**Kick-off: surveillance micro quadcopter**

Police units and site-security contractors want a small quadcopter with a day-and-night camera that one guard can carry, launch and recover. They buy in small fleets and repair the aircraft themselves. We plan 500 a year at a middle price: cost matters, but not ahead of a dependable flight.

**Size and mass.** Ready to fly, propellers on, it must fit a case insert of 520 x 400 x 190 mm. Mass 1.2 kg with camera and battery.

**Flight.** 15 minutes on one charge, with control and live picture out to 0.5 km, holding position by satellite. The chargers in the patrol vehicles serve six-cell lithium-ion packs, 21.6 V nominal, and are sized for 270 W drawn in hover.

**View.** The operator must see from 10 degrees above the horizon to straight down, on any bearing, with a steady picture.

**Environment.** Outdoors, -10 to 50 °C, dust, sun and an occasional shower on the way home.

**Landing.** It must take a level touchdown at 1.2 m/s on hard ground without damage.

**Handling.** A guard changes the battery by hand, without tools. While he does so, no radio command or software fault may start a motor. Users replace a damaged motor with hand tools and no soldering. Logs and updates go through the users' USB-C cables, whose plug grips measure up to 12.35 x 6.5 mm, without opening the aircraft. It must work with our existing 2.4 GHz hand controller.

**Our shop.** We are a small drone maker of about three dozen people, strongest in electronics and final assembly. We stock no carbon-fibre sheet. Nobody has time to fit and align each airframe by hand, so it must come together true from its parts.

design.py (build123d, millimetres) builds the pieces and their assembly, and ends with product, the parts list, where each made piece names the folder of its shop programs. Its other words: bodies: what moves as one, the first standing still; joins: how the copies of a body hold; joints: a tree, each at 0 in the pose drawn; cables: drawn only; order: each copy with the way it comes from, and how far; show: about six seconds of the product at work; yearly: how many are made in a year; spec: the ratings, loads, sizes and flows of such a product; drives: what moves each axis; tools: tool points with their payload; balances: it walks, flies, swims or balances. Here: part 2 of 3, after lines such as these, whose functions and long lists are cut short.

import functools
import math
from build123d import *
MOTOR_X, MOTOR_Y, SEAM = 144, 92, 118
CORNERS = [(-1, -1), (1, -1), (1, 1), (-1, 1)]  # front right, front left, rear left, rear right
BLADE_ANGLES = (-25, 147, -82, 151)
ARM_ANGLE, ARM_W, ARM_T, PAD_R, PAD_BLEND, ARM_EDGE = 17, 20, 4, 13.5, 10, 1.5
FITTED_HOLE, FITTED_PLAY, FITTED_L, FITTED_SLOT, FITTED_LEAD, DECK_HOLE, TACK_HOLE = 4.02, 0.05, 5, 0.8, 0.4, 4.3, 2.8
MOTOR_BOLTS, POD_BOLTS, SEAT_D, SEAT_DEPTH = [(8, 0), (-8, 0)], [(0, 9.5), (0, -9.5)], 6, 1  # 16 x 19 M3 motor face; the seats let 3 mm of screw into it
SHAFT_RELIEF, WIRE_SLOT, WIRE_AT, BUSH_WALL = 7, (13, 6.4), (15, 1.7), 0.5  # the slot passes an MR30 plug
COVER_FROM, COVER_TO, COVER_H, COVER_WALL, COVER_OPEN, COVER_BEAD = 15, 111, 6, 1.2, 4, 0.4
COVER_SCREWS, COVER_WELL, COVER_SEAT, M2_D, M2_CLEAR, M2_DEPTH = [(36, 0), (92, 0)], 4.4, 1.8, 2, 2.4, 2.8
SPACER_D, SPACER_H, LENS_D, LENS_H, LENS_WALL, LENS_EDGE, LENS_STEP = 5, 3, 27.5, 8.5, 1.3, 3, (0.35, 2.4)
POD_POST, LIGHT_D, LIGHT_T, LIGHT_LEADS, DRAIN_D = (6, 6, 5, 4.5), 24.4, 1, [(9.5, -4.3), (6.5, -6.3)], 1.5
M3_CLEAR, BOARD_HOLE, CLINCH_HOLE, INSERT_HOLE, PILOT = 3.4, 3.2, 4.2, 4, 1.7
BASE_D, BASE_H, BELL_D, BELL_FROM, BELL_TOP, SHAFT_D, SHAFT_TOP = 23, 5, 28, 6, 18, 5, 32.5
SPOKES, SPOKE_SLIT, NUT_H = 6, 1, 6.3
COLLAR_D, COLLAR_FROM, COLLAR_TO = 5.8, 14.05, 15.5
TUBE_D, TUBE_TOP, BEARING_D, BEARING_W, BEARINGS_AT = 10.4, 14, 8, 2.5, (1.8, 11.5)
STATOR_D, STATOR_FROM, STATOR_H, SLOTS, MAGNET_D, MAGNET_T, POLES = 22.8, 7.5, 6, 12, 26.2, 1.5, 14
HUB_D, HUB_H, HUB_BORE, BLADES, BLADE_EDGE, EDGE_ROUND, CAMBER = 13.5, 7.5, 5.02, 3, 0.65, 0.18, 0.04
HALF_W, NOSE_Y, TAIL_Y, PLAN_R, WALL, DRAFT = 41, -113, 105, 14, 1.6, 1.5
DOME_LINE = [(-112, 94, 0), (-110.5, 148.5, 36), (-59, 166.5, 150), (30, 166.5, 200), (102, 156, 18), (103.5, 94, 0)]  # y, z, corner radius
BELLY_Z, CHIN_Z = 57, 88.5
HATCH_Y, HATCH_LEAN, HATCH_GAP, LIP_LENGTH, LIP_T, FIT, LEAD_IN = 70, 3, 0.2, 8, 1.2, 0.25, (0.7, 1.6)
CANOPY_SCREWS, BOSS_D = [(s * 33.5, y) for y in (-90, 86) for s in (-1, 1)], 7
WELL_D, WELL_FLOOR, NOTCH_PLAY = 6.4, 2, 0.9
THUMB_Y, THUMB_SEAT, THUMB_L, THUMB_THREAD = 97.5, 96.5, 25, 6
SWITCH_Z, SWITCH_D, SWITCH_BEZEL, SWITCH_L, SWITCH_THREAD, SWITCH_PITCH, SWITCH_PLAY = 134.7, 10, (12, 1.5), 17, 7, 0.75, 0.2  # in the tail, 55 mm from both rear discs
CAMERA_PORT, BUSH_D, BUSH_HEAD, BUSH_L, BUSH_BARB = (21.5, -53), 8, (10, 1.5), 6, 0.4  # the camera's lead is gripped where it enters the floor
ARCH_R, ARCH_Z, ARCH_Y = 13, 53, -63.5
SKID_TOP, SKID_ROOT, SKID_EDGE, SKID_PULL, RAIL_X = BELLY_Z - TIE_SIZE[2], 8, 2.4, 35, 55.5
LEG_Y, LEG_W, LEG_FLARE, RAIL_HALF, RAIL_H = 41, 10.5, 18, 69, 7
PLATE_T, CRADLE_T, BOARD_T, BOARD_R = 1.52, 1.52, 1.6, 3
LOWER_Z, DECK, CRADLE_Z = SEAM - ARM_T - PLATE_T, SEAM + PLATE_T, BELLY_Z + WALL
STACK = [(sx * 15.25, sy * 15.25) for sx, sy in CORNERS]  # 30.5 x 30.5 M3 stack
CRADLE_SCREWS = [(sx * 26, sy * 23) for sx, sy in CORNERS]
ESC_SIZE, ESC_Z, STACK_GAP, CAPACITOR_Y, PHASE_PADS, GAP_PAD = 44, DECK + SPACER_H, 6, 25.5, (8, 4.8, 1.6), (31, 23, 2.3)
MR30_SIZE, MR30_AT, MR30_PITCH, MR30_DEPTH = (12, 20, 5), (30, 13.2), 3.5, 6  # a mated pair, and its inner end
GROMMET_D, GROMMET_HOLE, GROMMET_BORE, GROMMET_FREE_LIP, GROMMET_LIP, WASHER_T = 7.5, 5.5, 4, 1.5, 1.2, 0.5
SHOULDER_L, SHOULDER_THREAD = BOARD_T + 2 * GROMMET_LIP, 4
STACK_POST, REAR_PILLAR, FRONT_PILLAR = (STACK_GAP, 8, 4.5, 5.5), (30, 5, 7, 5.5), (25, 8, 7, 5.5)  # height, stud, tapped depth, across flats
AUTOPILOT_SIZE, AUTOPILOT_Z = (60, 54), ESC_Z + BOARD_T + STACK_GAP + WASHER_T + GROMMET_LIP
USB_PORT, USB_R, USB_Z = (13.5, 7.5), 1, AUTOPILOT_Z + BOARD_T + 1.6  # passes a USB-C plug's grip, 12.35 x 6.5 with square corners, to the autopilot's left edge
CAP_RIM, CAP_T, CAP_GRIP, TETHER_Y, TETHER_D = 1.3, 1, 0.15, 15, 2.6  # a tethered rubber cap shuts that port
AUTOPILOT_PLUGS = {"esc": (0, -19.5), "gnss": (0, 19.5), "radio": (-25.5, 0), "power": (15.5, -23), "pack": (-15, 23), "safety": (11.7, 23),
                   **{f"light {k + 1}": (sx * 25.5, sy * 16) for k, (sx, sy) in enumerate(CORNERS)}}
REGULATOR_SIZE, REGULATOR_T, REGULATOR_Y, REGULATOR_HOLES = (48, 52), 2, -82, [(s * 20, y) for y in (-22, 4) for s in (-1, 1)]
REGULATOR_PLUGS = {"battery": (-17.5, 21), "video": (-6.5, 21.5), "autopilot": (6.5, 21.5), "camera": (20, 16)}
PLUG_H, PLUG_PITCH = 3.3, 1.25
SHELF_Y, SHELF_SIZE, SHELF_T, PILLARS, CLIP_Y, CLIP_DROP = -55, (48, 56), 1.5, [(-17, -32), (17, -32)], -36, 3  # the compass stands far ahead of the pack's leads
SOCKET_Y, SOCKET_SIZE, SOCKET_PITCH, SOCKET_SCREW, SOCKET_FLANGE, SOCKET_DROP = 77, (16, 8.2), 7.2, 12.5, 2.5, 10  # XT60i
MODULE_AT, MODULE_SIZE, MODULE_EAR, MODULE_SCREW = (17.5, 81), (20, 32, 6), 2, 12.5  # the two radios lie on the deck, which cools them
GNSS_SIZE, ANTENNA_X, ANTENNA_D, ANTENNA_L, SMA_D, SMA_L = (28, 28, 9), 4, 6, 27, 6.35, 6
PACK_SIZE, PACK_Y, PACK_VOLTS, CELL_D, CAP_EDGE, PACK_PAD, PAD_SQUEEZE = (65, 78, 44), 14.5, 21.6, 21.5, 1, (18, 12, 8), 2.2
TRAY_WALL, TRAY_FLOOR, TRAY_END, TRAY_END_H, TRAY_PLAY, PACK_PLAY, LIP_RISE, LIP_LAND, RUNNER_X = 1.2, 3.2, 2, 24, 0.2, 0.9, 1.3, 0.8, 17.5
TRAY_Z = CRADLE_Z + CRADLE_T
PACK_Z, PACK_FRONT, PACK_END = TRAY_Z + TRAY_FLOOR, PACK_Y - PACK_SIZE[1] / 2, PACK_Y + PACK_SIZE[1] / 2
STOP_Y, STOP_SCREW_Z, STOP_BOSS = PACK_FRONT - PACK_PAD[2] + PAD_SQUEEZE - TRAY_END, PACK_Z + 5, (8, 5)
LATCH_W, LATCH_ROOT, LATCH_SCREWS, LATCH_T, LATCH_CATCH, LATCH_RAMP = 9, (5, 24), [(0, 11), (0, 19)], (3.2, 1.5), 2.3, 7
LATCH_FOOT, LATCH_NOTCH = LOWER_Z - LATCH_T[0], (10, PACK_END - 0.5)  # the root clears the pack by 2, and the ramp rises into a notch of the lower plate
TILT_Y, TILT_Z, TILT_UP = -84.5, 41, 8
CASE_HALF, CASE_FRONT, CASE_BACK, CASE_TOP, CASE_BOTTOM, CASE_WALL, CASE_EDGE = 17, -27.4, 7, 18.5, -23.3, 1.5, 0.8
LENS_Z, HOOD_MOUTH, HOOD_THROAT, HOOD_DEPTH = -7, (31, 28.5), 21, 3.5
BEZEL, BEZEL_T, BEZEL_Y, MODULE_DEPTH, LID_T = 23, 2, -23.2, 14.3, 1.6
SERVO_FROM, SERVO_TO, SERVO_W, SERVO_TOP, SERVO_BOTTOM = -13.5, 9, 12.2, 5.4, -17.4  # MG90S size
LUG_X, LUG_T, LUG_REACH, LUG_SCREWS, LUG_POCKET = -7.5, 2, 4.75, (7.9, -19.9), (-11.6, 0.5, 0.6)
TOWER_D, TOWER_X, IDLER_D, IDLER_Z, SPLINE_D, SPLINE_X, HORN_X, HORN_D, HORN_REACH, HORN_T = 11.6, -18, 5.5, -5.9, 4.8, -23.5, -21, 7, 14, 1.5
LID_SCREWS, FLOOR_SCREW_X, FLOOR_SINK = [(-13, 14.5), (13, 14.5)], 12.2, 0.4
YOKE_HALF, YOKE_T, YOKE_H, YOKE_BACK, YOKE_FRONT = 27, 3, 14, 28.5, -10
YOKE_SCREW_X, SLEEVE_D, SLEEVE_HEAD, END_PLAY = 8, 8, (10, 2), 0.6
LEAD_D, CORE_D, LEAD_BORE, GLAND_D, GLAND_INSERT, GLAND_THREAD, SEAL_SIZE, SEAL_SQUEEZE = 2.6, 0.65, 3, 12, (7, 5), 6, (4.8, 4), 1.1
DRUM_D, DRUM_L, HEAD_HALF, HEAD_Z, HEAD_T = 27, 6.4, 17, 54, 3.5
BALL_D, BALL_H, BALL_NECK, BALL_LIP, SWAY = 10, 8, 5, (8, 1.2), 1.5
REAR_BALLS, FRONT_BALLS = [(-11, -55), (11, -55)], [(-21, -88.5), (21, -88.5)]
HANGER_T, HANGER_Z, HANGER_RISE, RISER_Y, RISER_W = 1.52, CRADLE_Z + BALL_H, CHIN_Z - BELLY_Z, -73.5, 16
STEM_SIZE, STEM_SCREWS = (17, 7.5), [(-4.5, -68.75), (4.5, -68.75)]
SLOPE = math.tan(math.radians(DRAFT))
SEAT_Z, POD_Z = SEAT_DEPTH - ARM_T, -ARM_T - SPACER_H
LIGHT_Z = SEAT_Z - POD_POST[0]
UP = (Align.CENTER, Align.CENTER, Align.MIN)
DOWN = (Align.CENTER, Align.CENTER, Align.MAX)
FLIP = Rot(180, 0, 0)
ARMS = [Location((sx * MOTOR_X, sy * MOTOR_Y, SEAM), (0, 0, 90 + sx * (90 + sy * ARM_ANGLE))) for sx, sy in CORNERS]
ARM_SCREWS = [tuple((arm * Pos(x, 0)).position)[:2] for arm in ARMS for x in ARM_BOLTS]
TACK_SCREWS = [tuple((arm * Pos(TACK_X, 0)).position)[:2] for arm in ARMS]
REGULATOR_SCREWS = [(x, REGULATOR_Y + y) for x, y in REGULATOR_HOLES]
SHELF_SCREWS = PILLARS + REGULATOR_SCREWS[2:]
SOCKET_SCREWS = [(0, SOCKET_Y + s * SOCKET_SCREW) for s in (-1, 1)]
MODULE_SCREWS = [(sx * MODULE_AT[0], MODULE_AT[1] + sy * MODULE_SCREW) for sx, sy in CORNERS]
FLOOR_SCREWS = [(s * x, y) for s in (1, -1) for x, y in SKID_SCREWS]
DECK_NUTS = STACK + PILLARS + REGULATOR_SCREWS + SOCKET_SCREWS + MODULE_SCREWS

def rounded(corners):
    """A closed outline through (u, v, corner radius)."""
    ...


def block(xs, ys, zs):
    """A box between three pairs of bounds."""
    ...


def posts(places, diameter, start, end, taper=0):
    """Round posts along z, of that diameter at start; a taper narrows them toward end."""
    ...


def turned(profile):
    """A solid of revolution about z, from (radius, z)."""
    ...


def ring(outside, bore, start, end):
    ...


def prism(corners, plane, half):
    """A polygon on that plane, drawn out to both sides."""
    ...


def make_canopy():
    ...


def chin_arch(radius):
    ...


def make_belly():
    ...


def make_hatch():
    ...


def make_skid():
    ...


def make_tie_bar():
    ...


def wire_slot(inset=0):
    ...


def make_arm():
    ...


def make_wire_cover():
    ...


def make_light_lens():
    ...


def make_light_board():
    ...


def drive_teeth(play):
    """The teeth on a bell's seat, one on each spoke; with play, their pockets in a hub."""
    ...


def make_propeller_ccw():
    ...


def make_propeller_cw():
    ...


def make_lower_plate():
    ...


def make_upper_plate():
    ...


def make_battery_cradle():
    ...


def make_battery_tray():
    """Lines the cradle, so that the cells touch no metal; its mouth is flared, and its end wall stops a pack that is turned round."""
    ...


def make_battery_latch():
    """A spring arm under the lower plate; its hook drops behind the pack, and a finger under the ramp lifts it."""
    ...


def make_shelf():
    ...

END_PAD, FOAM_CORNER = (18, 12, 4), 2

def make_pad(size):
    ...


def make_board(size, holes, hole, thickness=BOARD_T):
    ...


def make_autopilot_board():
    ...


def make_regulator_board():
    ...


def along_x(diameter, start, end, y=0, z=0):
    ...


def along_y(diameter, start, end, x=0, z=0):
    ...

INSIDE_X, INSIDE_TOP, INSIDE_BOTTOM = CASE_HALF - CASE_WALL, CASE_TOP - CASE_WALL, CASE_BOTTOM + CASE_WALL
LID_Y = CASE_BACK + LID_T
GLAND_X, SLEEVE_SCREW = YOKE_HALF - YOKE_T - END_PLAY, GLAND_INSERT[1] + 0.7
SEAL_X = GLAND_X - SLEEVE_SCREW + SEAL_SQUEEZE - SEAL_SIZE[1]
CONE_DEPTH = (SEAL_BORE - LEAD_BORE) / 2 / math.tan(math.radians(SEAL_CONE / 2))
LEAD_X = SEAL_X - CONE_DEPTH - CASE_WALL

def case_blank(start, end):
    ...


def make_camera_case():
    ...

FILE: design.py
def make_camera_lid():
    reach, floor = -4, INSIDE_BOTTOM + FIT
    with BuildPart() as part:
        add(case_blank(CASE_BACK, LID_Y))
        chamfer(part.faces().sort_by(Axis.Y)[-1].edges(), 0.6)
        add(block((LUG_X, LUG_POCKET[1]), (reach, CASE_BACK), (SERVO_TOP + FIT, LUG_SCREWS[0] + 3)))
        add(block((LUG_X, LUG_POCKET[1]), (reach, CASE_BACK), (floor - LUG_POCKET[2], floor)))
        add(block((LUG_X, INSIDE_X - FIT), (reach, CASE_BACK), (floor, SERVO_BOTTOM - FIT)))
        add(block((SERVO_TO + FIT, INSIDE_X - FIT), (reach, CASE_BACK), (INSIDE_BOTTOM, SERVO_BOTTOM + 4)))
        add(block((LUG_X, SERVO_TO + FIT), (SERVO_W / 2 + 0.1, CASE_BACK), (SERVO_BOTTOM - FIT, SERVO_TOP + FIT)))
        add(block((-CASE_HALF, -INSIDE_X), (3, CASE_BACK), (IDLER_Z - IDLER_D / 2, TOWER_D / 2)))
        add(along_x(TOWER_D + 2 * FIT, -CASE_HALF, -INSIDE_X), mode=Mode.SUBTRACT)
        add([along_x(PILOT, LUG_X, LUG_X + 6, z=z) for z in LUG_SCREWS], mode=Mode.SUBTRACT)
        add(posts([(FLOOR_SCREW_X, 0)], PILOT, INSIDE_BOTTOM, INSIDE_BOTTOM + 6.2), mode=Mode.SUBTRACT)
        add([along_y(2.5, CASE_BACK, LID_Y, x, z) for x, z in LID_SCREWS], mode=Mode.SUBTRACT)
    return part.part


def make_yoke():
    inner, bar = YOKE_HALF - YOKE_T, YOKE_BACK - YOKE_T
    with BuildPart() as part:
        with BuildSketch(Plane.YZ):
            add(rounded([(YOKE_BACK, -YOKE_H / 2, 0), (YOKE_BACK, YOKE_H / 2, 0), (YOKE_FRONT, YOKE_H / 2, 6.5), (YOKE_FRONT, -YOKE_H / 2, 6.5)]))
        extrude(amount=YOKE_HALF, both=True)
        fillet(part.edges().filter_by(Axis.Z).group_by(Axis.Y)[-1], 1.2)
        with BuildSketch():
            with Locations((0, bar)):
                RectangleRounded(2 * inner, 50, 2, align=(Align.CENTER, Align.MAX))
        extrude(amount=YOKE_H, both=True, mode=Mode.SUBTRACT)
        # two ledges key the servo horn's arm
        add([block((-inner, HORN_T - inner), (5, HORN_REACH), (s * 2.1, s * 4.5)) for s in (-1, 1)])
        add(along_x(2.4, -YOKE_HALF, -inner), mode=Mode.SUBTRACT)
        add(along_x(SLEEVE_D, inner, YOKE_HALF), mode=Mode.SUBTRACT)
        with Locations(Plane.XZ.offset(-bar)):
            with Locations((-YOKE_SCREW_X, 0), (YOKE_SCREW_X, 0)):
                CounterSinkHole(M3_CLEAR / 2, 3.36, YOKE_T, 90)
    return part.part


MOUNT_Y = TILT_Y + YOKE_BACK


def make_camera_mount():
    """A drum behind the yoke, and a boss that rises through the chin's arch with room to sway."""
    back, under, crown = ARCH_Y - SWAY, HEAD_Z - HEAD_T, ARCH_Z + ARCH_R
    nose = [(back, under), (back - 1, under), (back - 8, under + 9.3), (back - 14, under + 12.3), (back - 14, crown), (back, crown)]
    with BuildPart() as part:
        add(prism(nose, Plane.YZ, ARCH_R))
        add(chin_arch(ARCH_R - SWAY), mode=Mode.INTERSECT)
        with BuildSketch(Plane.XY.offset(HANGER_Z)):
            with Locations((0, back)):
                Rectangle(*STEM_SIZE, align=(Align.CENTER, Align.MAX))
        extrude(amount=-7)
        add(along_y(DRUM_D, MOUNT_Y, MOUNT_Y + DRUM_L, z=TILT_Z + 0.5))
        add(block((-HEAD_HALF, HEAD_HALF), (back - 1, MOUNT_Y + DRUM_L), (under, HEAD_Z)))
        add(posts(STEM_SCREWS, INSERT_HOLE, HANGER_Z - 6, HANGER_Z), mode=Mode.SUBTRACT)
        add([along_y(INSERT_HOLE, MOUNT_Y, MOUNT_Y + DRUM_L, s * YOKE_SCREW_X, TILT_Z) for s in (-1, 1)], mode=Mode.SUBTRACT)
    return part.part


def hanger_face(balls, start):
    """One flange of the hanger: a bar across a pair of balls, and a neck from it to the bend at start."""
    x, y = balls[1]
    with BuildSketch() as face:
        with Locations((0, y)):
            SlotCenterToCenter(2 * x, BALL_D)
        with Locations((0, (y + start) / 2)):
            Rectangle(RISER_W, abs(y - start))
        with Locations(*balls):
            Circle(BALL_NECK / 2, mode=Mode.SUBTRACT)
    return face.sketch


def make_camera_hanger():
    t, top = HANGER_T, HANGER_RISE + HANGER_T
    riser = [(RISER_Y + 2 * t, 0, 0), (RISER_Y + 2 * t, t, 0), (RISER_Y, t, t), (RISER_Y, top, 2 * t), (RISER_Y - 3 * t, top, 0), (RISER_Y - 3 * t, top - t, 0), (RISER_Y - t, top - t, t), (RISER_Y - t, 0, 2 * t)]
    with BuildPart() as part:
        with BuildSketch(Plane.YZ):
            add(rounded(riser))
        extrude(amount=RISER_W / 2, both=True)
        extrude(hanger_face(REAR_BALLS, RISER_Y + t), amount=t)
        extrude(Plane.XY.offset(HANGER_RISE) * hanger_face(FRONT_BALLS, RISER_Y - 2 * t), amount=t)
        add(posts(STEM_SCREWS, M3_CLEAR, 0, t), mode=Mode.SUBTRACT)
    return part.part


SLEEVE_L, SLEEVE_PLAY, SLEEVE_CHAMFER, SLEEVE_RELIEF = YOKE_T + 2 * END_PLAY, 0.2, 0.3, (4.7, 1.6)


def make_pivot_sleeve():
    """A hollow shoulder screw; z = 0 is the shoulder, which seats on the case's insert."""
    (flats, head), (neck, relief), c, bore = SLEEVE_HEAD, SLEEVE_RELIEF, SLEEVE_CHAMFER, LEAD_BORE / 2
    r, screw, tip, top = (SLEEVE_D - SLEEVE_PLAY) / 2, GLAND_THREAD / 2, -SLEEVE_SCREW, SLEEVE_L + head
    with BuildPart() as part:
        add(turned([(0, tip), (neck / 2, tip), (screw, tip + screw - neck / 2), (screw, -relief), (neck / 2, -relief), (neck / 2, 0), (r - c, 0), (r, c), (r, SLEEVE_L), (0, SLEEVE_L)]))
        with BuildSketch(Plane.XY.offset(SLEEVE_L)):
            RegularPolygon(flats / 2, 6, major_radius=False)
        extrude(amount=head)
        add(turned([(0, tip), (bore, tip), (bore, top - 2 * c), (bore + 2 * c, top), (0, top)]), mode=Mode.SUBTRACT)
    return part.part


# ---------------------------------------------------------------- bought units

def make_motor_base():
    with BuildPart() as part:
        add(turned([(BEARING_D / 2, 0), (BASE_D / 2, 0), (BASE_D / 2, BASE_H - 0.5), (BASE_D / 2 - 0.5, BASE_H), (TUBE_D / 2, BASE_H), (TUBE_D / 2, TUBE_TOP), (BEARING_D / 2, TUBE_TOP)]))
        add(ring(BEARING_D, BEARING_D - 1, BEARINGS_AT[0] + BEARING_W, BEARINGS_AT[1]))
        add(posts(MOTOR_BOLTS + POD_BOLTS, 3, 0, BASE_H), mode=Mode.SUBTRACT)
        # the leads leave sideways, between two of the screws
        add(block((3, BASE_D), (2.4, BASE_D), (1.2, BASE_H)) - posts([(0, 0)], TUBE_D, 0, BASE_H), mode=Mode.SUBTRACT)
        add(posts([(sx * 8, sy * 7.5) for sx, sy in CORNERS if min(sx, sy) < 0], 7, 0, BASE_H), mode=Mode.SUBTRACT)
    return part.part


def stator_face():
    with BuildSketch() as face:
        Circle(STATOR_D / 2)
        Circle(STATOR_D / 2 - 0.8, mode=Mode.SUBTRACT)
        with PolarLocations(STATOR_D / 2, SLOTS, 180 / SLOTS):
            Rectangle(3, 1.4, mode=Mode.SUBTRACT)
        with PolarLocations(8.5, SLOTS):
            Rectangle(5, 1.6)
        Circle(TUBE_D / 2 + 1.3)
        Circle(TUBE_D / 2, mode=Mode.SUBTRACT)
    return face.sketch


def make_motor_stator():
    with BuildPart() as part:
        extrude(Plane.XY.offset(STATOR_FROM) * stator_face(), amount=STATOR_H)
    return part.part


def make_motor_winding():
    with BuildPart() as coil:
        with BuildSketch(Plane.YZ.offset(6.7)):
            with Locations((0, STATOR_FROM + STATOR_H / 2)):
                RectangleRounded(3.4, STATOR_H + 2.6, 1.4)
                Rectangle(1.6, STATOR_H, mode=Mode.SUBTRACT)
        extrude(amount=3.7)
    with BuildPart() as part:
        add(ring(18, 13.4, BASE_H + 0.3, STATOR_FROM - 0.8))
        with PolarLocations(0, SLOTS):
            add(coil.part)
    return part.part


def make_motor_bearing():
    bore = SHAFT_D / 2 + 0.02
    return turned([(bore, 0), (2.9, 0), (2.9, 0.2), (3.6, 0.2), (3.6, 0), (BEARING_D / 2, 0), (BEARING_D / 2, BEARING_W), (3.6, BEARING_W), (3.6, BEARING_W - 0.2), (2.9, BEARING_W - 0.2), (2.9, BEARING_W), (bore, BEARING_W)])


def make_motor_bell():
    r, back = BELL_D / 2, MAGNET_D / 2
    with BuildPart() as part:
        with BuildSketch(Plane.XZ):
            add(rounded([(back, BELL_FROM, 0), (r, BELL_FROM, 0.8), (r, BELL_TOP - 1.2, 3.8), (6, BELL_TOP, 0), (SHAFT_D / 2, BELL_TOP, 0), (SHAFT_D / 2, COLLAR_TO, 0),
                         (5, COLLAR_TO, 0), (back, BELL_TOP - 2.7, 1.6)]))
        revolve(axis=Axis.Z)
        with BuildSketch(Plane.XY.offset(TUBE_TOP)):
            with PolarLocations(0, SPOKES):
                add(rounded([(7, -2.2, 1), (11.2, -4.4, 1), (12.4, 0, 4), (11.2, 4.4, 1), (7, 2.2, 1)]))
            with PolarLocations(9.8, SPOKES, 180 / SPOKES):
                SlotOverall(4.6, SPOKE_SLIT)
        extrude(amount=5, mode=Mode.SUBTRACT)
        add(Pos(0, 0, BELL_TOP) * drive_teeth(0))
    return part.part


def make_motor_magnets():
    with BuildPart() as part:
        add(ring(MAGNET_D, MAGNET_D - 2 * MAGNET_T, STATOR_FROM - 0.5, STATOR_FROM + STATOR_H + 0.5))
        with PolarLocations(MAGNET_D / 2 - MAGNET_T, POLES):
            Box(2 * MAGNET_T - 0.5, 0.9, 2 * BELL_TOP, mode=Mode.SUBTRACT)
    return part.part


def make_motor_shaft():
    r, clip = SHAFT_D / 2, BEARINGS_AT[0] - 0.05
    with BuildPart() as part:
        add(turned([(0, 0.3), (r, 0.3), (r, SHAFT_TOP - 0.5), (r - 0.5, SHAFT_TOP), (0, SHAFT_TOP)]))
        add(posts([(0, 0)], 6.8, clip - 0.6, clip))
        add(posts([(0, 0)], COLLAR_D, COLLAR_FROM, COLLAR_TO))
    return part.part


def make_propeller_nut():
    with BuildPart() as part:
        with BuildSketch():
            RegularPolygon(4, 6, major_radius=False)
        extrude(amount=NUT_H)
        with BuildSketch(Plane.XZ):
            add(rounded([(0, 0, 0), (5, 0, 0), (4.5, NUT_H, 2), (0, NUT_H, 0)]))
        revolve(axis=Axis.Z, mode=Mode.INTERSECT)
        add(turned([(0, 0), (5.3, 0), (5.3, 0.7), (3.9, 1.6), (0, 1.6)]))
        Hole(SHAFT_D / 2)
    return part.part


def make_speed_controller():
    with BuildPart() as part:
        add(make_board((ESC_SIZE, ESC_SIZE), STACK, BOARD_HOLE))
        add([block((s * 5.5, s * 12.5), (ESC_SIZE / 2 - 1, ESC_SIZE / 2 + 7), (0, BOARD_T)) for s in (-1, 1)])
        for z, height in ((BOARD_T, 1), (0, -1)):
            with BuildSketch(Plane.XY.offset(z)):
                with GridLocations(20, 0, 2, 1):
                    with GridLocations(6, 4, 2, 6):
                        Rectangle(5, 3.3)
                with GridLocations(0, 7, 1, 4):
                    Rectangle(5, 5)
            extrude(amount=height)
        add(block((-5, 5), (-ESC_SIZE / 2, 4.3 - ESC_SIZE / 2), (BOARD_T, BOARD_T + 3)))
    return part.part


def make_capacitor():
    with BuildPart() as part:
        add(along_y(10, 0, 20, z=5))
        fillet(part.edges().filter_by(GeomType.CIRCLE), 0.8)
    return part.part


def make_battery():
    """Six cells in shrink sleeve between two end caps, with a tab to draw the pack out by."""
    width, length, height = PACK_SIZE
    with BuildPart() as part:
        for side in (-1, 1):
            with BuildSketch(Plane.XZ.offset(side * length / 2)):
                with Locations((0, height / 2)):
                    RectangleRounded(width, height, CELL_D / 2)
            extrude(amount=-side * 4)
        fillet(part.edges().filter_by(lambda e: abs(e.center().Y) > length / 2 - 0.1), CAP_EDGE)
        with BuildSketch(Plane.XZ):
            with Locations((0, height / 2)):
                with GridLocations((width - CELL_D) / 2, height - CELL_D, 3, 2):
                    Circle(CELL_D / 2)
                RectangleRounded(width - 3, height - 3, CELL_D / 2 - 1)
        extrude(amount=length / 2 - 3, both=True)
        add(block((-8, 8), (length / 2, length / 2 + 22), (6, 7)))
    return part.part


def xt60_face(play):
    w, h = SOCKET_SIZE[0] / 2 - play, SOCKET_SIZE[1] / 2 - play
    return rounded([(-w, -h, 0.8), (w - 2.4, -h, 0), (w, 2.4 - h, 0), (w, h - 2.4, 0), (w - 2.4, h, 0), (-w, h, 0.8)])


def make_battery_socket():
    with BuildPart() as part:
        with BuildSketch():
            SlotOverall(2 * SOCKET_SCREW + 8, SOCKET_SIZE[1] + 1.6)
            with Locations((-SOCKET_SCREW, 0), (SOCKET_SCREW, 0)):
                Circle(BOARD_HOLE / 2, mode=Mode.SUBTRACT)
        extrude(amount=SOCKET_FLANGE)
        extrude(xt60_face(0), amount=6)
        extrude(xt60_face(0), amount=-SOCKET_DROP)
        extrude(Plane.XY.offset(-SOCKET_DROP) * xt60_face(0.9), amount=7, mode=Mode.SUBTRACT)
    return part.part


def make_battery_plug():
    with BuildPart() as part:
        extrude(xt60_face(0.885), amount=7)
        extrude(xt60_face(0), amount=-8)
    return part.part


def mr30_face(y, play):
    """Round at one side and square at the other, so that it mates one way only."""
    w, h = MR30_SIZE[0] / 2 - play, MR30_SIZE[2] / 2 - play
    return Plane.XZ.offset(-y) * rounded([(-w, -h, h - 0.2), (w, -h, 0.6), (w, h, 0.6), (-w, h, h - 0.2)])


MR30_MOUTH = (MR30_SIZE[1] + MR30_DEPTH) / 2


def make_motor_socket():
    with BuildPart() as part:
        extrude(mr30_face(0, 0), amount=MR30_MOUTH, dir=(0, 1, 0))
        extrude(mr30_face(MR30_MOUTH, 0.7), amount=MR30_DEPTH, dir=(0, -1, 0), mode=Mode.SUBTRACT)
    return part.part


def make_motor_plug():
    with BuildPart() as part:
        extrude(mr30_face(MR30_MOUTH, 0), amount=MR30_SIZE[1] - MR30_MOUTH, dir=(0, 1, 0))
        extrude(mr30_face(MR30_MOUTH, 0.685), amount=MR30_DEPTH, dir=(0, -1, 0))
    return part.part


def make_strain_relief():
    """A hinged bush that closes on the lead as it snaps into the floor; z = 0 is the floor's underside."""
    (head, t), r, bore = BUSH_HEAD, BUSH_D / 2, LEAD_D / 2
    return turned([(bore, -t), (head / 2 - 0.5, -t), (head / 2, 0.5 - t), (head / 2, 0), (r, 0), (r, WALL + 0.05), (r + BUSH_BARB, WALL + 0.05), (r - 0.6, BUSH_L), (bore, BUSH_L)])


def make_port_cap():
    """A hollow stopper with a bead behind the wall, a flange with a lift tab, and a strap to its anchor; z = 0 is the wall's outside."""
    length, height = USB_PORT
    with BuildPart() as part:
        with BuildSketch():
            RectangleRounded(length + 2 * CAP_RIM, height + 2 * CAP_RIM, USB_R + CAP_RIM)
            with Locations(((TETHER_Y - length / 2 - 2) / 2, 0)):
                SlotCenterToCenter(TETHER_Y + length / 2 + 2, TETHER_D + 2)
        extrude(amount=CAP_T)
        for grip, start, end in ((CAP_GRIP, 0, WALL + 0.1), (CAP_GRIP + 0.4, WALL + 0.1, WALL + 1.1)):
            with BuildSketch(Plane.XY.offset(-start)):
                RectangleRounded(length + 2 * grip, height + 2 * grip, USB_R + grip)
                RectangleRounded(length - 3, height - 3, USB_R / 2, mode=Mode.SUBTRACT)
            extrude(amount=start - end)
        add(Pos(TETHER_Y, 0) * turned([(0, 0), (TETHER_D / 2, 0), (TETHER_D / 2, -WALL - 0.1), (TETHER_D / 2 + 0.6, -WALL - 0.1), (0.6, -WALL - 2.6), (0, -WALL - 2.6)]))
    return part.part


def make_safety_switch():
    """z = 0 is the panel's outside; the button stands in its bezel, and the terminals are potted."""
    (bezel, rim), r = SWITCH_BEZEL, SWITCH_D / 2
    return turned([(0, -SWITCH_L), (r - 0.6, -SWITCH_L), (r - 0.6, -SWITCH_THREAD), (r, -SWITCH_THREAD), (r, 0), (bezel / 2, 0), (bezel / 2, 0.6), (r, rim), (r - 1, rim), (r - 1, 0.5),
                   (r - 1.2, 0.5), (r - 1.2, rim + 0.8), (r - 1.7, rim + 1.3), (0, rim + 1.3)])


def make_switch_nut():
    with BuildPart() as part:
        with BuildSketch():
            RegularPolygon(SWITCH_BEZEL[0] / 2, 6, major_radius=False)
            Circle(SWITCH_D / 2, mode=Mode.SUBTRACT)
        extrude(amount=-2)
    return part.part


def make_radio(side=-1):
    """A shielded module on a metal base with two ears, and an upright SMA socket toward that side."""
    width, length, height = MODULE_SIZE
    with BuildPart() as part:
        with BuildSketch():
            RectangleRounded(width, length, 3)
            with Locations((0, -MODULE_SCREW), (0, MODULE_SCREW)):
                Circle(BOARD_HOLE / 2, mode=Mode.SUBTRACT)
        extrude(amount=MODULE_EAR)
        Box(width, 2 * MODULE_SCREW - 7, height, align=UP)
        add(posts([(side * ANTENNA_X, 0)], SMA_D, height, height + SMA_L))
    return part.part


def make_video_transmitter():
    with BuildPart() as part:
        add(make_radio(1))
        with Locations((-MODULE_SIZE[0] / 4, 0, MODULE_SIZE[2])):
            with GridLocations(3, 0, 3, 1):
                Box(1.6, MODULE_SIZE[1], 5, mode=Mode.SUBTRACT)
    return part.part


def make_satellite_receiver():
    with BuildPart() as part:
        Box(*GNSS_SIZE[:2], GNSS_SIZE[2] - 4, align=UP)
        with BuildSketch():
            RectangleRounded(25, 25, 2.5)
        extrude(amount=GNSS_SIZE[2])
    return part.part


def make_antenna():
    """A stub on its SMA nut; z = 0 is the socket's top."""
    with BuildPart() as part:
        add(turned([(0, 0), (ANTENNA_D / 2 + 0.8, 0), (ANTENNA_D / 2, 5), (ANTENNA_D / 2, ANTENNA_L - 5.8), (ANTENNA_D / 2 - 0.8, ANTENNA_L - 5), (0, ANTENNA_L - 5)]))
        with BuildSketch(Plane.XY.offset(2)):
            RegularPolygon(4, 6, major_radius=False)
        extrude(amount=-7)
        add(posts([(0, 0)], SMA_D, -5, 0), mode=Mode.SUBTRACT)
    return part.part


def make_servo_case():
    with BuildPart() as part:
        add(block((SERVO_FROM, SERVO_TO), (-SERVO_W / 2, SERVO_W / 2), (SERVO_BOTTOM, SERVO_TOP)))
        add(block((LUG_X - LUG_T, LUG_X), (-SERVO_W / 2, SERVO_W / 2), (SERVO_BOTTOM - LUG_REACH, SERVO_TOP + LUG_REACH)))
        add([along_x(TOWER_D, TOWER_X, SERVO_FROM), along_x(IDLER_D, TOWER_X + 0.5, SERVO_FROM, z=IDLER_Z)])
        add([along_x(2.3, LUG_X - LUG_T, LUG_X, z=z) for z in LUG_SCREWS], mode=Mode.SUBTRACT)
        add(along_x(SPLINE_D + 0.1, TOWER_X, SERVO_FROM + 2), mode=Mode.SUBTRACT)
    return part.part


def make_servo_output():
    with BuildPart() as part:
        add(along_x(SPLINE_D, HORN_X, SERVO_FROM + 1.95))
        with BuildSketch(Plane.YZ.offset(HORN_X)):
            RegularPolygon(SPLINE_D / 2, 20)
        extrude(amount=SPLINE_X - HORN_X)
        add(along_x(2, SPLINE_X, SPLINE_X + 6), mode=Mode.SUBTRACT)
    return part.part


def make_servo_horn():
    with BuildPart() as part:
        add(along_x(HORN_D, YOKE_T - YOKE_HALF, HORN_X))
        with BuildSketch(Plane.YZ.offset(YOKE_T - YOKE_HALF)):
            with Locations((HORN_REACH / 2, 0)):
                SlotCenterToCenter(HORN_REACH, 4)
        extrude(amount=HORN_T)
        with BuildSketch(Plane.YZ.offset(HORN_X)):
            RegularPolygon(SPLINE_D / 2, 20)
        extrude(amount=SPLINE_X - HORN_X, mode=Mode.SUBTRACT)
        add(along_x(2.2, -YOKE_HALF, HORN_X), mode=Mode.SUBTRACT)
    return part.part


def make_camera_module():
    with BuildPart() as part:
        Box(BEZEL, BEZEL, BEZEL_T, align=DOWN)
        Box(19, 19, MODULE_DEPTH, align=DOWN)
        add(turned([(0, 0), (6, 0), (4.5, -1.5), (0, -1.5)]), mode=Mode.SUBTRACT)
        add(make_camera_lens(), mode=Mode.SUBTRACT)
    return part.part


def make_camera_lens():
    """An M12 barrel behind the bezel, with its front glass."""
    return turned([(0, -10), (6, -10), (6, -3), (2.5, -3), (2.5, -1), (1.5, -0.5), (0, -0.3)])


# ---------------------------------------------------------------- standard parts

def make_button_screw(length):
    """ISO 7380 M3."""
    with BuildPart() as part:
        with BuildSketch(Plane.XZ):
            with BuildLine():
                Polyline((1.15, 1.65), (0, 1.65), (0, -length), (1.15, -length), (1.5, 0.36 - length), (1.5, 0), (2.85, 0), (2.85, 0.25))
                RadiusArc((2.85, 0.25), (1.15, 1.65), -3)
            make_face()
        revolve(axis=Axis.Z)
        with BuildSketch(Plane.XY.offset(1.65)):
            RegularPolygon(1, 6, major_radius=False)
        extrude(amount=-1, mode=Mode.SUBTRACT)
    return part.part

def make_countersunk_screw(length):
    """ISO 10642 M3."""
    with BuildPart() as part:
        add(turned([(0, 0), (0, -length), (1.2, -length), (1.5, 0.3 - length), (1.5, -1.86), (3.36, 0)]))
        with BuildSketch():
            RegularPolygon(1, 6, major_radius=False)
        extrude(amount=-1.3, mode=Mode.SUBTRACT)
    return part.part


def make_pan_screw(d, length, head, height, point):
    with BuildPart() as part:
        add(turned([(0, -length), (0.1 * d, -length), (d / 2, point - length), (d / 2, 0), (head / 2, 0), (head / 2, 0.5 * height), (0.3 * head, height), (0, height)]))
        with Locations((0, 0, height)):
            Box(d, 0.5, 1.6, mode=Mode.SUBTRACT)
            Box(0.5, d, 1.6, mode=Mode.SUBTRACT)
    return part.part


def make_thumb_screw():
    """Its shank is turned down behind the thread, so that it stays in the hatch's insert."""
    neck = THUMB_THREAD - THUMB_L
    with BuildPart() as part:
        add(turned([(0, -THUMB_L), (1.2, -THUMB_L), (1.5, 0.3 - THUMB_L), (1.5, neck), (1.1, neck + 0.4), (1.1, 0), (3, 0), (3, 3), (4, 3), (4, 7), (0, 7)]))
        with PolarLocations(4.1, 18):
            Cylinder(0.4, 16, mode=Mode.SUBTRACT)
    return part.part


def make_standoff(height, stud, depth, flats):
    with BuildPart() as part:
        with BuildSketch():
            RegularPolygon(flats / 2, 6, major_radius=False)
        extrude(amount=height)
        Cylinder(1.5, stud, align=DOWN)
        add(posts([(0, 0)], 3, height - depth, height), mode=Mode.SUBTRACT)
    return part.part


def make_shoulder_screw(diameter, length):
    r, tip = diameter / 2, -length - SHOULDER_THREAD
    with BuildPart() as part:
        add(turned([(0, tip), (1.2, tip), (1.5, tip + 0.3), (1.5, -length), (r - 0.2, -length), (r, 0.2 - length), (r, 0), (3.5, 0), (3.5, 1.7), (3.2, 2), (0, 2)]))
        with BuildSketch(Plane.XY.offset(2)):
            RegularPolygon(1, 6, major_radius=False)
        extrude(amount=-1.5, mode=Mode.SUBTRACT)
    return part.part


def make_clinch_nut():
    return turned([(1.5, -0.9), (CLINCH_HOLE / 2, -0.9), (CLINCH_HOLE / 2, 0), (3.15, 0), (3.15, 1.5), (1.5, 1.5)])


def make_grommet():
    bore, neck, r, lip = GROMMET_BORE / 2, GROMMET_HOLE / 2, GROMMET_D / 2, GROMMET_FREE_LIP
    return turned([(bore, -lip), (r, -lip), (r, 0), (neck, 0), (neck, BOARD_T), (r, BOARD_T), (r, BOARD_T + lip), (bore, BOARD_T + lip)])


def make_ball_damper():
    """A hollow ball with a neck and a lip at each end; it stands on z = 0, as the camera's weight presses it."""
    neck, lip, r = BALL_NECK / 2, BALL_LIP[0] / 2, BALL_D / 2
    foot, head = -WALL, BALL_H + HANGER_T
    with BuildPart() as part:
        with BuildSketch(Plane.XZ):
            with BuildLine():
                Polyline((lip, 0), (neck, 0), (neck, foot), (lip, foot), (lip - 1, foot - BALL_LIP[1]), (1.5, foot - BALL_LIP[1]), (1.5, 0.8), (lip - 0.7, 0.8))
                ThreePointArc((lip - 0.7, 0.8), (r - 0.8, BALL_H / 2), (lip - 0.7, BALL_H - 0.8))
                Polyline((lip - 0.7, BALL_H - 0.8), (1.5, BALL_H - 0.8), (1.5, head + BALL_LIP[1]), (lip - 1, head + BALL_LIP[1]), (lip, head), (neck, head), (neck, BALL_H), (lip, BALL_H))
                ThreePointArc((lip, BALL_H), (r, BALL_H / 2), (lip, 0))
            make_face()
        revolve(axis=Axis.Z)
    return part.part


def make_wire_grommet():
    with BuildPart() as part:
        extrude(wire_slot(-0.15), amount=-ARM_T)
        extrude(wire_slot(BUSH_WALL), amount=-ARM_T, mode=Mode.SUBTRACT)
    return part.part


def make_cable_clip():
    with BuildPart() as part:
        Box(8, 8, 1, align=DOWN)
        Box(4, 3, CLIP_DROP + 1.8, align=DOWN)
        add(along_y(1.8, -2, 2, z=-CLIP_DROP), mode=Mode.SUBTRACT)
        add(block((0, 2), (-2, 2), (-CLIP_DROP - 0.5, 0.5 - CLIP_DROP)), mode=Mode.SUBTRACT)
    return part.part


# ---------------------------------------------------------------- places

CAMERA = Location((0, TILT_Y, TILT_Z), (-TILT_UP, 0, 0))
YOKE = Pos(0, TILT_Y, TILT_Z)
TO_FRONT, TO_REAR, TO_LEFT, TO_RIGHT = Rot(90, 0, 0), Rot(-90, 0, 0), Rot(0, 90, 0), Rot(0, -90, 0)  # where a piece's z points
ROTORS = [Location((sx * MOTOR_X, sy * MOTOR_Y, SEAM), (0, 0, angle)) for (sx, sy), angle in zip(CORNERS, BLADE_ANGLES)]
REGULATOR_Z, SHELF_Z = DECK + SPACER_H, DECK + REAR_PILLAR[0]
RADIO, VIDEO = (Pos(s * MODULE_AT[0], MODULE_AT[1], DECK) for s in (-1, 1))
TAIL_SLOPE = (DOME_LINE[-1][0] - DOME_LINE[-2][0]) / (DOME_LINE[-2][1] - DOME_LINE[-1][1])
SWITCH = Location((0, DOME_LINE[-1][0] - TAIL_SLOPE * (SWITCH_Z - DOME_LINE[-1][1]), SWITCH_Z), (math.degrees(math.atan(TAIL_SLOPE)), 0, 0)) * TO_REAR
PORT_CAP = Location(Plane((HALF_W - SLOPE * (USB_Z - SEAM), 0, USB_Z), x_dir=(0, 1, 0), z_dir=(1, 0, SLOPE)))
MOTOR_PLUGS = [Location((sx * MR30_AT[0], sy * MR30_AT[1], DECK + MR30_SIZE[2] / 2), (0, 0, 90 - 90 * sy)) for sx, sy in CORNERS]


def at(places, z, turn=Rot()):
    return [Pos(x, y, z) * turn for x, y in places]


def on_arms(places, z, turn=Rot()):
    return [arm * place for arm in ARMS for place in at(places, z, turn)]


# ---------------------------------------------------------------- wiring

def way(body, corners, d):
    """Points and directions along straight runs that are joined by bends of just over three diameters."""
    points = [Vector(c) for c in corners]
    runs = [(b - a).normalized() for a, b in zip(points, points[1:])]
    marks = [(points[0], runs[0])]
    for corner, before, after in zip(points[1:], runs, runs[1:]):
        setback = max(3.15 * d * math.tan(math.radians(before.get_angle(after)) / 2), 1.5)
        marks += [(corner - before * setback, before), (corner + after * setback, after)]
    marks.append((points[-1], runs[-1]))
    return [[body, [round(v, 2) for v in point], [round(v, 3) for v in run]] for point, run in marks]


def cable(d, colour, *corners, body="frame"):
    return {"d": d, "finish": f"{colour} rubber", "through": way(body, corners, d)}


def plug(board, name, rise=0):
    """The mouth of a socket on the autopilot or the regulator, or a point above it."""
    x, y = (AUTOPILOT_PLUGS if board == "autopilot" else REGULATOR_PLUGS)[name]
    return Vector(x, y, AUTOPILOT_Z + BOARD_T + PLUG_H + rise) if board == "autopilot" else Vector(x, REGULATOR_Y + y, REGULATOR_Z + REGULATOR_T + PLUG_H + rise)


def arm_wires(k):
    """Three phases, down the arm's slot, through the cover and round the plates' notch to their plug, and on to the speed controller; and the light's two cores."""
    (sx, sy), arm, wires = CORNERS[k], ARMS[k], []
    side, floor, plugs, pads = sx * sy, COVER_WALL + 1 - COVER_H - ARM_T, DECK + MR30_SIZE[2] / 2, ESC_Z + BOARD_T + 0.8
    first, last = (x for x, _ in COVER_SCREWS)
    for n in range(3):
        lane, rank = 4.3 + 1.7 * n, 2 - n if side > 0 else n
        inner = side * (7.7 - 1.7 * rank)
        run = [(arm * Pos(p)).position for p in ((4.5, lane, 2.8), (12, lane - 1.1, 2.8), (17.4, lane - 3.7, floor), (first - 6, lane, floor), (first + 6, lane, floor),
                                                 (last - 6, inner, floor), (COVER_TO + 4 + 1.3 * rank, inner, floor))]
        x, outer = sx * (MR30_AT[0] + MR30_PITCH * (1 - rank)), MR30_AT[1] + MR30_SIZE[1]
        wires += [cable(1.6, "black", *run, (run[-1].X, sy * 44.5, run[-1].Z), (x, sy * (outer + 3.6), plugs), (x, sy * outer, plugs)),
                  cable(1.6, "black", (x, sy * MR30_AT[1], plugs), (x, sy * PHASE_PADS[2 - rank], pads), (sx * (ESC_SIZE / 2 - 2.5), sy * PHASE_PADS[2 - rank], pads))]
    for n, ((x, y), colour) in enumerate(zip(LIGHT_LEADS, ("red", "black"))):
        rank = n if side > 0 else 1 - n
        high, inner, shift = -ARM_T - 1.4, side * (2.6 - 1.2 * rank), Vector(-sx * 1.25 * rank, 0, 0)
        run = [(arm * Pos(p)).position for p in ((x, y, LIGHT_Z), (x, y, high), (last + 5, y, high), (COVER_TO - 2, inner, floor), (COVER_TO + 8 + rank, inner, floor))]
        over, up = plug("autopilot", f"light {k + 1}", 6 + rank) + (0, sy * 1.25 * (0.5 - rank), 0), Vector(sx * 25, sy * 39, run[-1].Z) + shift
        wires.append(cable(1, colour, *run, (run[-1].X, sy * 48, run[-1].Z), up, (up.X, up.Y, over.Z), over, over - (0, 0, 6 + rank)))
    return wires


def camera_lead():
    """One jacketed lead of six cores: out through the pivot, in a loop round the yoke that only twists with the tilt, and up through the floor's bush to the regulator.
    From the tail forward, its plug has the camera's picture, ground and supply, and the servo's ground, supply and pulse."""
    (x, y), bend, mouth, pitch = CAMERA_PORT, 3.2 * LEAD_D, GLAND_X + SLEEVE_L + SLEEVE_HEAD[1], CORE_D + 0.05
    end, low, inner = Vector(27.4, -77, SEAM - 14), TILT_Z - 4, LEAD_X + 1
    loop = [(GLAND_X + 2, TILT_Y, TILT_Z), (mouth + bend - 2.6, TILT_Y, TILT_Z), (x + 2 * bend + 2, y + 1, low), (x, y, low), (x, y, BELLY_Z + 15), end - (0, 0, 9), end]
    wires = [{"d": LEAD_D, "finish": "black rubber", "through": way("camera", [(inner, TILT_Y, TILT_Z), (GLAND_X, TILT_Y, TILT_Z)], LEAD_D) + way("frame", loop, LEAD_D)}]
    for n in (-1, 0, 1):
        u = n * pitch
        servo = [(inner, u, pitch / 2), (11, u, pitch / 2), (11, u, 10.2), (4, u, 10.2), (4, u, SERVO_TOP - 0.3)]
        picture = [(inner, u, -pitch / 2), (11 - pitch, u, -pitch / 2), (11 - pitch, u, 9.2), (2.5 - n, -12, 9.2), (2.5 - n, -12, LENS_Z + 9.5)]
        for side, corners in ((-1, servo), (1, picture)):
            lane = 1.5 * side + n
            socket, over = (plug("regulator", "camera", rise) + (0, PLUG_PITCH * lane, 0) for rise in (0, 7))
            wires += [cable(CORE_D, "black", *[(CAMERA * Pos(p)).position for p in corners], body="camera"),
                      cable(CORE_D, "black", end + (side * pitch / 2, u, 0), end + (0, lane, 10), (end.X, end.Y + lane, over.Z), over, socket)]
    return wires


def safety_lead():
    """From the switch in the canopy to the autopilot, in a bow that lets the canopy be lifted off before it is unplugged."""
    tail, socket, high = (SWITCH * Pos(0, 0, 2 - SWITCH_L)).position, plug("autopilot", "safety"), SHELF_Z + 1
    return cable(1.6, "grey", tail + (0, 0, SWITCH_D / 2 - 0.6), (0, tail.Y, high), (-17, 58, high), (socket.X, 50, high), (socket.X, socket.Y, high), socket)


def pack_leads():
    """From the pack to its plug in a hanging loop, which gives the plug's stroke; and from the socket, side by side, to the speed controller."""
    leave, plug_foot, cups, pad, wires = PACK_Z + 36, DECK - SOCKET_DROP - 8, DECK + 6, ESC_Z + BOARD_T, []
    for d, colour, x, y in ((3.4, "red", -21.6, SOCKET_Y - SOCKET_PITCH / 2), (3.4, "black", -25.2, SOCKET_Y + SOCKET_PITCH / 2), (0.9, "white", -18.8, SOCKET_Y)):
        wires.append(cable(d, colour, (x, PACK_END, leave), (x, y, leave), (x, y, leave - 22), (0, y, leave - 22), (0, y, plug_foot)))
    for s, colour in ((-1, "red"), (1, "black")):
        y, arch = SOCKET_Y + s * SOCKET_PITCH / 2, cups + 12.8 + 1.8 * s
        wires.append(cable(3.4, colour, (0, y, cups), (0, y, arch), (s * 2.2, 53, arch - 0.5 - 0.5 * s), (s * 9, 35, pad + 1.7), (s * 9, 25, pad + 1.7)))
    over = plug("autopilot", "pack", 7)
    return [*wires, cable(0.9, "white", (0, SOCKET_Y, cups), (0, SOCKET_Y, cups + 3), (-7, SOCKET_Y - 2, cups + 8), (over.X, 45, over.Z), over, plug("autopilot", "pack"))]


def body_wires():
    pad, wires = ESC_Z + BOARD_T, pack_leads()
    for s, colour in ((-1, "red"), (1, "black")):
        inlet = plug("regulator", "battery", 2.4) + Vector(s, 0, 0)
        wires += [cable(0.8, colour, (s * 2.5, CAPACITOR_Y, pad + 0.4), (s * 2.5, CAPACITOR_Y - 2.6, pad + 0.4), (s * 6.5, CAPACITOR_Y - 3.2, pad + 0.4)),
                  cable(1.3, colour, (s - 9, -20, pad + 0.65), (s - 9, -40, pad + 0.65), (s - 9, -40, inlet.Z + 5), inlet + Vector(0, 0, 5), inlet)]
    esc, gnss, radio, power = (plug("autopilot", name, 7) for name in ("esc", "gnss", "radio", "power"))
    video, link, clips, ahead, top = plug("regulator", "video"), plug("regulator", "autopilot"), SHELF_Z - CLIP_DROP, MODULE_AT[1] - 6, DECK + MODULE_SIZE[2]
    wires += [cable(1.8, "grey", (0, -ESC_SIZE / 2, pad + 1.5), (0, -33, pad + 1.5), (0, -33, esc.Z), esc, plug("autopilot", "esc")),
              cable(1.6, "grey", (0, SHELF_Y + GNSS_SIZE[1] / 2, SHELF_Z + 4), (0, gnss.Y, SHELF_Z + 4), plug("autopilot", "gnss")),
              cable(1.8, "grey", link, (link.X, link.Y, power.Z), (link.X, -34, power.Z), power, plug("autopilot", "power")),
              cable(1.6, "grey", (-11, ahead, top), (-11, ahead, radio.Z + 3), (-20, 45, radio.Z + 3), (-20, 10, radio.Z + 3), radio + (0, 0, 3), plug("autopilot", "radio")),
              cable(1.6, "yellow", video, (video.X, video.Y, clips), (video.X, CLIP_Y + 10, clips), (11, 45, clips), (11, ahead, clips), (11, ahead, top))]
    return [*wires, safety_lead(), *camera_lead()]


if __name__ == "__main__":
    arm, cover, lens, light, skid, tie = make_arm(), make_wire_cover(), make_light_lens(), make_light_board(), make_skid(), make_tie_bar()
    base, stator, winding, bearing, bell, magnets, shaft = (make() for make in (make_motor_base, make_motor_stator, make_motor_winding, make_motor_bearing, make_motor_bell, make_motor_magnets, make_motor_shaft))
    ccw, cw, nut, clinch, grommet, ball, antenna = make_propeller_ccw(), make_propeller_cw(), make_propeller_nut(), make_clinch_nut(), make_grommet(), make_ball_damper(), make_antenna()
    screw = {length: make_button_screw(length) for length in (5, 6, 8, 10, 12)}
    sunk, tapping, small, insert = make_countersunk_screw(8), make_pan_screw(2.2, 6.5, 4.2, 1.8, 1.76), make_pan_screw(M2_D, 4, 4, 1.6, 0.24), ring(INSERT_HOLE, 3, -4, 0)
    spacer, washer, bush, motor_socket, motor_plug = ring(SPACER_D, BOARD_HOLE, 0, SPACER_H), ring(7, BOARD_HOLE, 0, WASHER_T), make_wire_grommet(), make_motor_socket(), make_motor_plug()
    stack_post, pod_post, rear_pillar, front_pillar = (make_standoff(*size) for size in (STACK_POST, POD_POST, REAR_PILLAR, FRONT_PILLAR))
    shouldered, fitted = make_shoulder_screw(GROMMET_BORE, SHOULDER_L), make_shoulder_screw(FITTED_HOLE - FITTED_PLAY, FITTED_L)
    module = CAMERA * Pos(0, BEZEL_Y, LENS_Z) * TO_FRONT
    assembly = Compound(children=[
        Pos(0, 0, LOWER_Z) * make_lower_plate(),  # Lower plate-1
        Pos(0, 0, SEAM) * make_upper_plate(),  # Upper plate-1
        Pos(0, 0, CRADLE_Z) * make_battery_cradle(),  # Battery cradle-1
        *[p * clinch for p in at(ARM_SCREWS, LOWER_Z, FLIP)],  # Clinch nut
        *[p * clinch for p in at(CRADLE_SCREWS, LOWER_Z - CRADLE_T, FLIP) + at(FLOOR_SCREWS, TRAY_Z)],  # Clinch nut
        *[p * clinch for p in at(DECK_NUTS, SEAM, FLIP) + at([(0, THUMB_Y)], DECK) + at(LATCH_SCREWS, SEAM - ARM_T)],  # Clinch nut
        *[p * screw[5] for p in at(CRADLE_SCREWS, SEAM - ARM_T)],  # Cradle screw with thread lock
        *[p * arm for p in ARMS],  # Arm
        *[p * small for p in at(TACK_SCREWS, DECK)],  # Tack screw
        *[p * fitted for p in at(ARM_SCREWS, DECK)],  # Arm screw with thread lock
        *[p * bush for p in ARMS],  # Wire grommet
        *[p * cover for p in on_arms([(0, 0)], -ARM_T)],  # Wire cover
        *[p * small for p in on_arms(COVER_SCREWS, -ARM_T - COVER_SEAT, FLIP)],  # Cover screw
        *[p * base for p in ARMS],  # Motor base
        *[p * stator for p in ARMS],  # Motor stator
        *[p * winding for p in ARMS],  # Motor winding
        *[p * Pos(0, 0, z) * bearing for p in ARMS for z in BEARINGS_AT],  # Motor bearing
        *[p * bell for p in ROTORS],  # Motor bell
        *[p * magnets for p in ROTORS],  # Motor magnets
        *[p * shaft for p in ROTORS],  # Motor shaft
        *[p * screw[6] for p in on_arms(MOTOR_BOLTS, SEAT_Z, FLIP)],  # Motor screw with thread lock
        *[p * pod_post for p in on_arms(POD_BOLTS, SEAT_Z, FLIP)],  # Pod standoff
        *[p * light for p in on_arms([(0, 0)], LIGHT_Z, FLIP)],  # Light board
        *[p * lens for p in on_arms([(0, 0)], POD_Z)],  # Light lens
        *[p * screw[10] for p in on_arms(POD_BOLTS, POD_Z - LENS_H, FLIP)],  # Pod screw
        *[p * Pos(0, 0, BELL_TOP) * ccw for p in ROTORS[0::2]],  # Propeller CCW
        *[p * Pos(0, 0, BELL_TOP) * cw for p in ROTORS[1::2]],  # Propeller CW
        *[p * Pos(0, 0, BELL_TOP + HUB_H) * nut for p in ROTORS],  # Propeller nut
        *[p * spacer for p in at(STACK + REGULATOR_SCREWS, DECK)],  # Spacer
        Pos(0, 0, DECK) * make_pad(GAP_PAD),  # Thermal pad-1
        Pos(0, 0, ESC_Z) * make_speed_controller(),  # Speed controller-1
        Pos(0, CAPACITOR_Y, DECK) * make_capacitor(),  # Capacitor-1
        *[p * motor_socket for p in MOTOR_PLUGS],  # Motor socket
        *[p * motor_plug for p in MOTOR_PLUGS],  # Motor plug
        *[p * stack_post for p in at(STACK, ESC_Z + BOARD_T)],  # Stack standoff
        *[p * washer for p in at(STACK, ESC_Z + BOARD_T + STACK_GAP)],  # Stack washer
        Pos(0, 0, AUTOPILOT_Z) * make_autopilot_board(),  # Autopilot board-1
        *[p * grommet for p in at(STACK, AUTOPILOT_Z)],  # Damper grommet
        *[p * shouldered for p in at(STACK, AUTOPILOT_Z + BOARD_T + GROMMET_LIP)],  # Stack screw
        Pos(0, REGULATOR_Y, REGULATOR_Z) * make_regulator_board(),  # Regulator board-1
        *[p * screw[8] for p in at(REGULATOR_SCREWS[:2], REGULATOR_Z + REGULATOR_T)],  # Regulator screw
        RADIO * make_radio(),  # Control radio-1
        VIDEO * make_video_transmitter(),  # Video transmitter-1
        *[p * screw[5] for p in at(MODULE_SCREWS, DECK + MODULE_EAR)],  # Radio screw
        *[unit * Pos(s * ANTENNA_X, 0, MODULE_SIZE[2] + SMA_L) * antenna for unit, s in ((RADIO, -1), (VIDEO, 1))],  # Antenna
        Pos(0, SOCKET_Y, DECK) * Rot(0, 0, 90) * make_battery_socket(),  # Battery socket-1
        *[p * screw[6] for p in at(SOCKET_SCREWS, DECK + SOCKET_FLANGE)],  # Socket screw
        *[p * rear_pillar for p in at(PILLARS, DECK)],  # Pillar
        *[p * front_pillar for p in at(REGULATOR_SCREWS[2:], REGULATOR_Z + REGULATOR_T)],  # Short pillar
        Pos(0, SHELF_Y, SHELF_Z) * make_shelf(),  # Shelf-1
        Pos(REGULATOR_PLUGS["video"][0], CLIP_Y, SHELF_Z) * make_cable_clip(),  # Cable clip-1
        *[p * screw[6] for p in at(SHELF_SCREWS, SHELF_Z + SHELF_T)],  # Shelf screw
        Pos(0, SHELF_Y, SHELF_Z + SHELF_T) * make_satellite_receiver(),  # Satellite receiver-1
        Pos() * make_battery_tray(),  # Battery tray-1
        Pos(0, STOP_Y - CRADLE_T, STOP_SCREW_Z) * TO_FRONT * screw[5],  # Tray screw-1
        Pos(0, STOP_Y + TRAY_END, PACK_Z + TRAY_END_H - PACK_PAD[1] / 2) * TO_REAR * make_pad(PACK_PAD),  # Pack pad-1
        Pos() * make_battery_latch(),  # Battery latch-1
        *[p * sunk for p in at(LATCH_SCREWS, LATCH_FOOT, FLIP)],  # Latch screw
        Pos(0, PACK_Y, PACK_Z) * make_battery(),  # Battery-1
        Pos(0, SOCKET_Y, DECK - SOCKET_DROP) * Rot(0, 0, 90) * make_battery_plug(),  # Battery plug-1
        Pos() * make_belly(),  # Belly-1
        Pos() * make_hatch(),  # Battery hatch-1
        Pos(0, THUMB_Y, THUMB_SEAT - WASHER_T) * washer,  # Wave washer-1
        Pos(0, THUMB_Y, THUMB_SEAT - WASHER_T) * FLIP * make_thumb_screw(),  # Thumb screw-1
        Pos() * make_canopy(),  # Canopy-1
        PORT_CAP * make_port_cap(),  # Port cap-1
        SWITCH * make_safety_switch(),  # Safety switch-1
        SWITCH * Pos(0, 0, -WALL) * make_switch_nut(),  # Switch nut-1
        *[p * insert for p in at(CANOPY_SCREWS, DECK, FLIP) + at(STEM_SCREWS, HANGER_Z)],  # Insert
        *[Pos(s * YOKE_SCREW_X, MOUNT_Y, TILT_Z) * TO_FRONT * insert for s in (-1, 1)],  # Insert
        Pos(0, STOP_Y, STOP_SCREW_Z) * TO_FRONT * insert,  # Insert-9
        Pos(0, THUMB_Y, THUMB_SEAT) * FLIP * insert,  # Insert-10
        *[p * screw[8] for p in at(CANOPY_SCREWS[:2], SEAM - WELL_FLOOR, FLIP)],  # Nose screw
        *[p * screw[6] for p in at(CANOPY_SCREWS[2:], SEAM, FLIP)],  # Tail screw
        *[Pos(0, s * LEG_Y, SKID_TOP) * tie for s in (-1, 1)],  # Tie bar
        *[Rot(0, 0, angle) * skid for angle in (0, 180)],  # Skid
        *[p * screw[12] for p in at(FLOOR_SCREWS, SKID_TOP - SKID_ROOT / 2, FLIP)],  # Skid screw
        Pos(*CAMERA_PORT, BELLY_Z) * make_strain_relief(),  # Strain relief bush-1
        *[p * ball for p in at(REAR_BALLS, CRADLE_Z) + at(FRONT_BALLS, CHIN_Z + WALL)],  # Ball damper
        Pos(0, 0, HANGER_Z) * make_camera_hanger(),  # Camera hanger-1
        Pos() * make_camera_mount(),  # Camera mount-1
        *[p * screw[6] for p in at(STEM_SCREWS, HANGER_Z + HANGER_T)],  # Mount screw
        YOKE * make_yoke(),  # Yoke-1
        *[YOKE * Pos(s * YOKE_SCREW_X, YOKE_BACK - YOKE_T, 0) * TO_FRONT * sunk for s in (-1, 1)],  # Yoke screw
        YOKE * make_servo_output(),  # Servo output-1
        YOKE * make_servo_horn(),  # Servo horn-1
        YOKE * Pos(-YOKE_HALF, 0, 0) * TO_RIGHT * make_pan_screw(M2_D, 8, 4, 1.6, 0.24),  # Horn screw-1
        CAMERA * make_camera_case(),  # Camera case-1
        CAMERA * make_camera_lid(),  # Camera lid-1
        CAMERA * make_servo_case(),  # Servo case-1
        module * make_camera_module(),  # Camera module-1
        module * make_camera_lens(),  # Camera lens-1
        CAMERA * Pos(0, -SERVO_W / 2, LENS_Z) * TO_FRONT * make_pad(END_PAD),  # End pad-1
        *[CAMERA * Pos(x, LID_Y, z) * TO_REAR * tapping for x, z in LID_SCREWS],  # Case screw
        CAMERA * Pos(FLOOR_SCREW_X, 0, CASE_BOTTOM + FLOOR_SINK) * FLIP * tapping,  # Case screw-3
        *[CAMERA * Pos(LUG_X - LUG_T, 0, z) * TO_RIGHT * tapping for z in LUG_SCREWS],  # Case screw
        CAMERA * Pos(GLAND_X, 0, 0) * TO_LEFT * ring(GLAND_INSERT[0], GLAND_THREAD, -GLAND_INSERT[1], 0),  # Pivot insert-1
        CAMERA * Pos(SEAL_X - CONE_DEPTH, 0, 0) * TO_LEFT * ring(SEAL_SIZE[0], LEAD_D, 0, SEAL_SIZE[1]),  # Gland seal-1
        CAMERA * Pos(GLAND_X, 0, 0) * TO_LEFT * make_pivot_sleeve(),  # Pivot sleeve-1
    ])


# ---------------------------------------------------------------- product

def copies(name, *numbers):
    return [f"{name}-{n}" for n in numbers]


def span(name, first, last):
    return copies(name, *range(first, last + 1))


def made(folder, material, finish):
    return {"folder": folder, "material": material, "finish": finish}


def bought(name, material, finish, grams, **more):
    return {"bought": name, "material": material, "finish": finish, "grams": grams, **more}


def thread(male, d, pitch, start, end):
    return {"male": male, "d": d, "pitch": pitch, "from": list(start), "to": list(end)}


def locked(standard):
    return {"bought": f"{standard} with nylon locking patch", "finish": "blackened steel"}


def button(length):
    return locked(f"ISO7380 M3x{length}")


def standoff(height, stud, depth, flats, material, finish, grams):
    threads = [thread(True, 3, 0.5, (0, 0, 0), (0, 0, -stud)), thread(False, 3, 0.5, (0, 0, height), (0, 0, height - depth))]
    return bought(f"hexagon standoff M3 x {height}, {flats} across flats, female and {stud} mm male with nylon locking patch", material, finish, grams, threads=threads)


def shoulder_screw(length, grams):
    return bought(f"low-head shoulder screw, shoulder 4 x {length:g}, thread M3 x {SHOULDER_THREAD} with nylon locking patch", "stainless steel 304", "stainless steel", grams,
                  threads=[thread(True, 3, 0.5, (0, 0, -length), (0, 0, -length - SHOULDER_THREAD))])
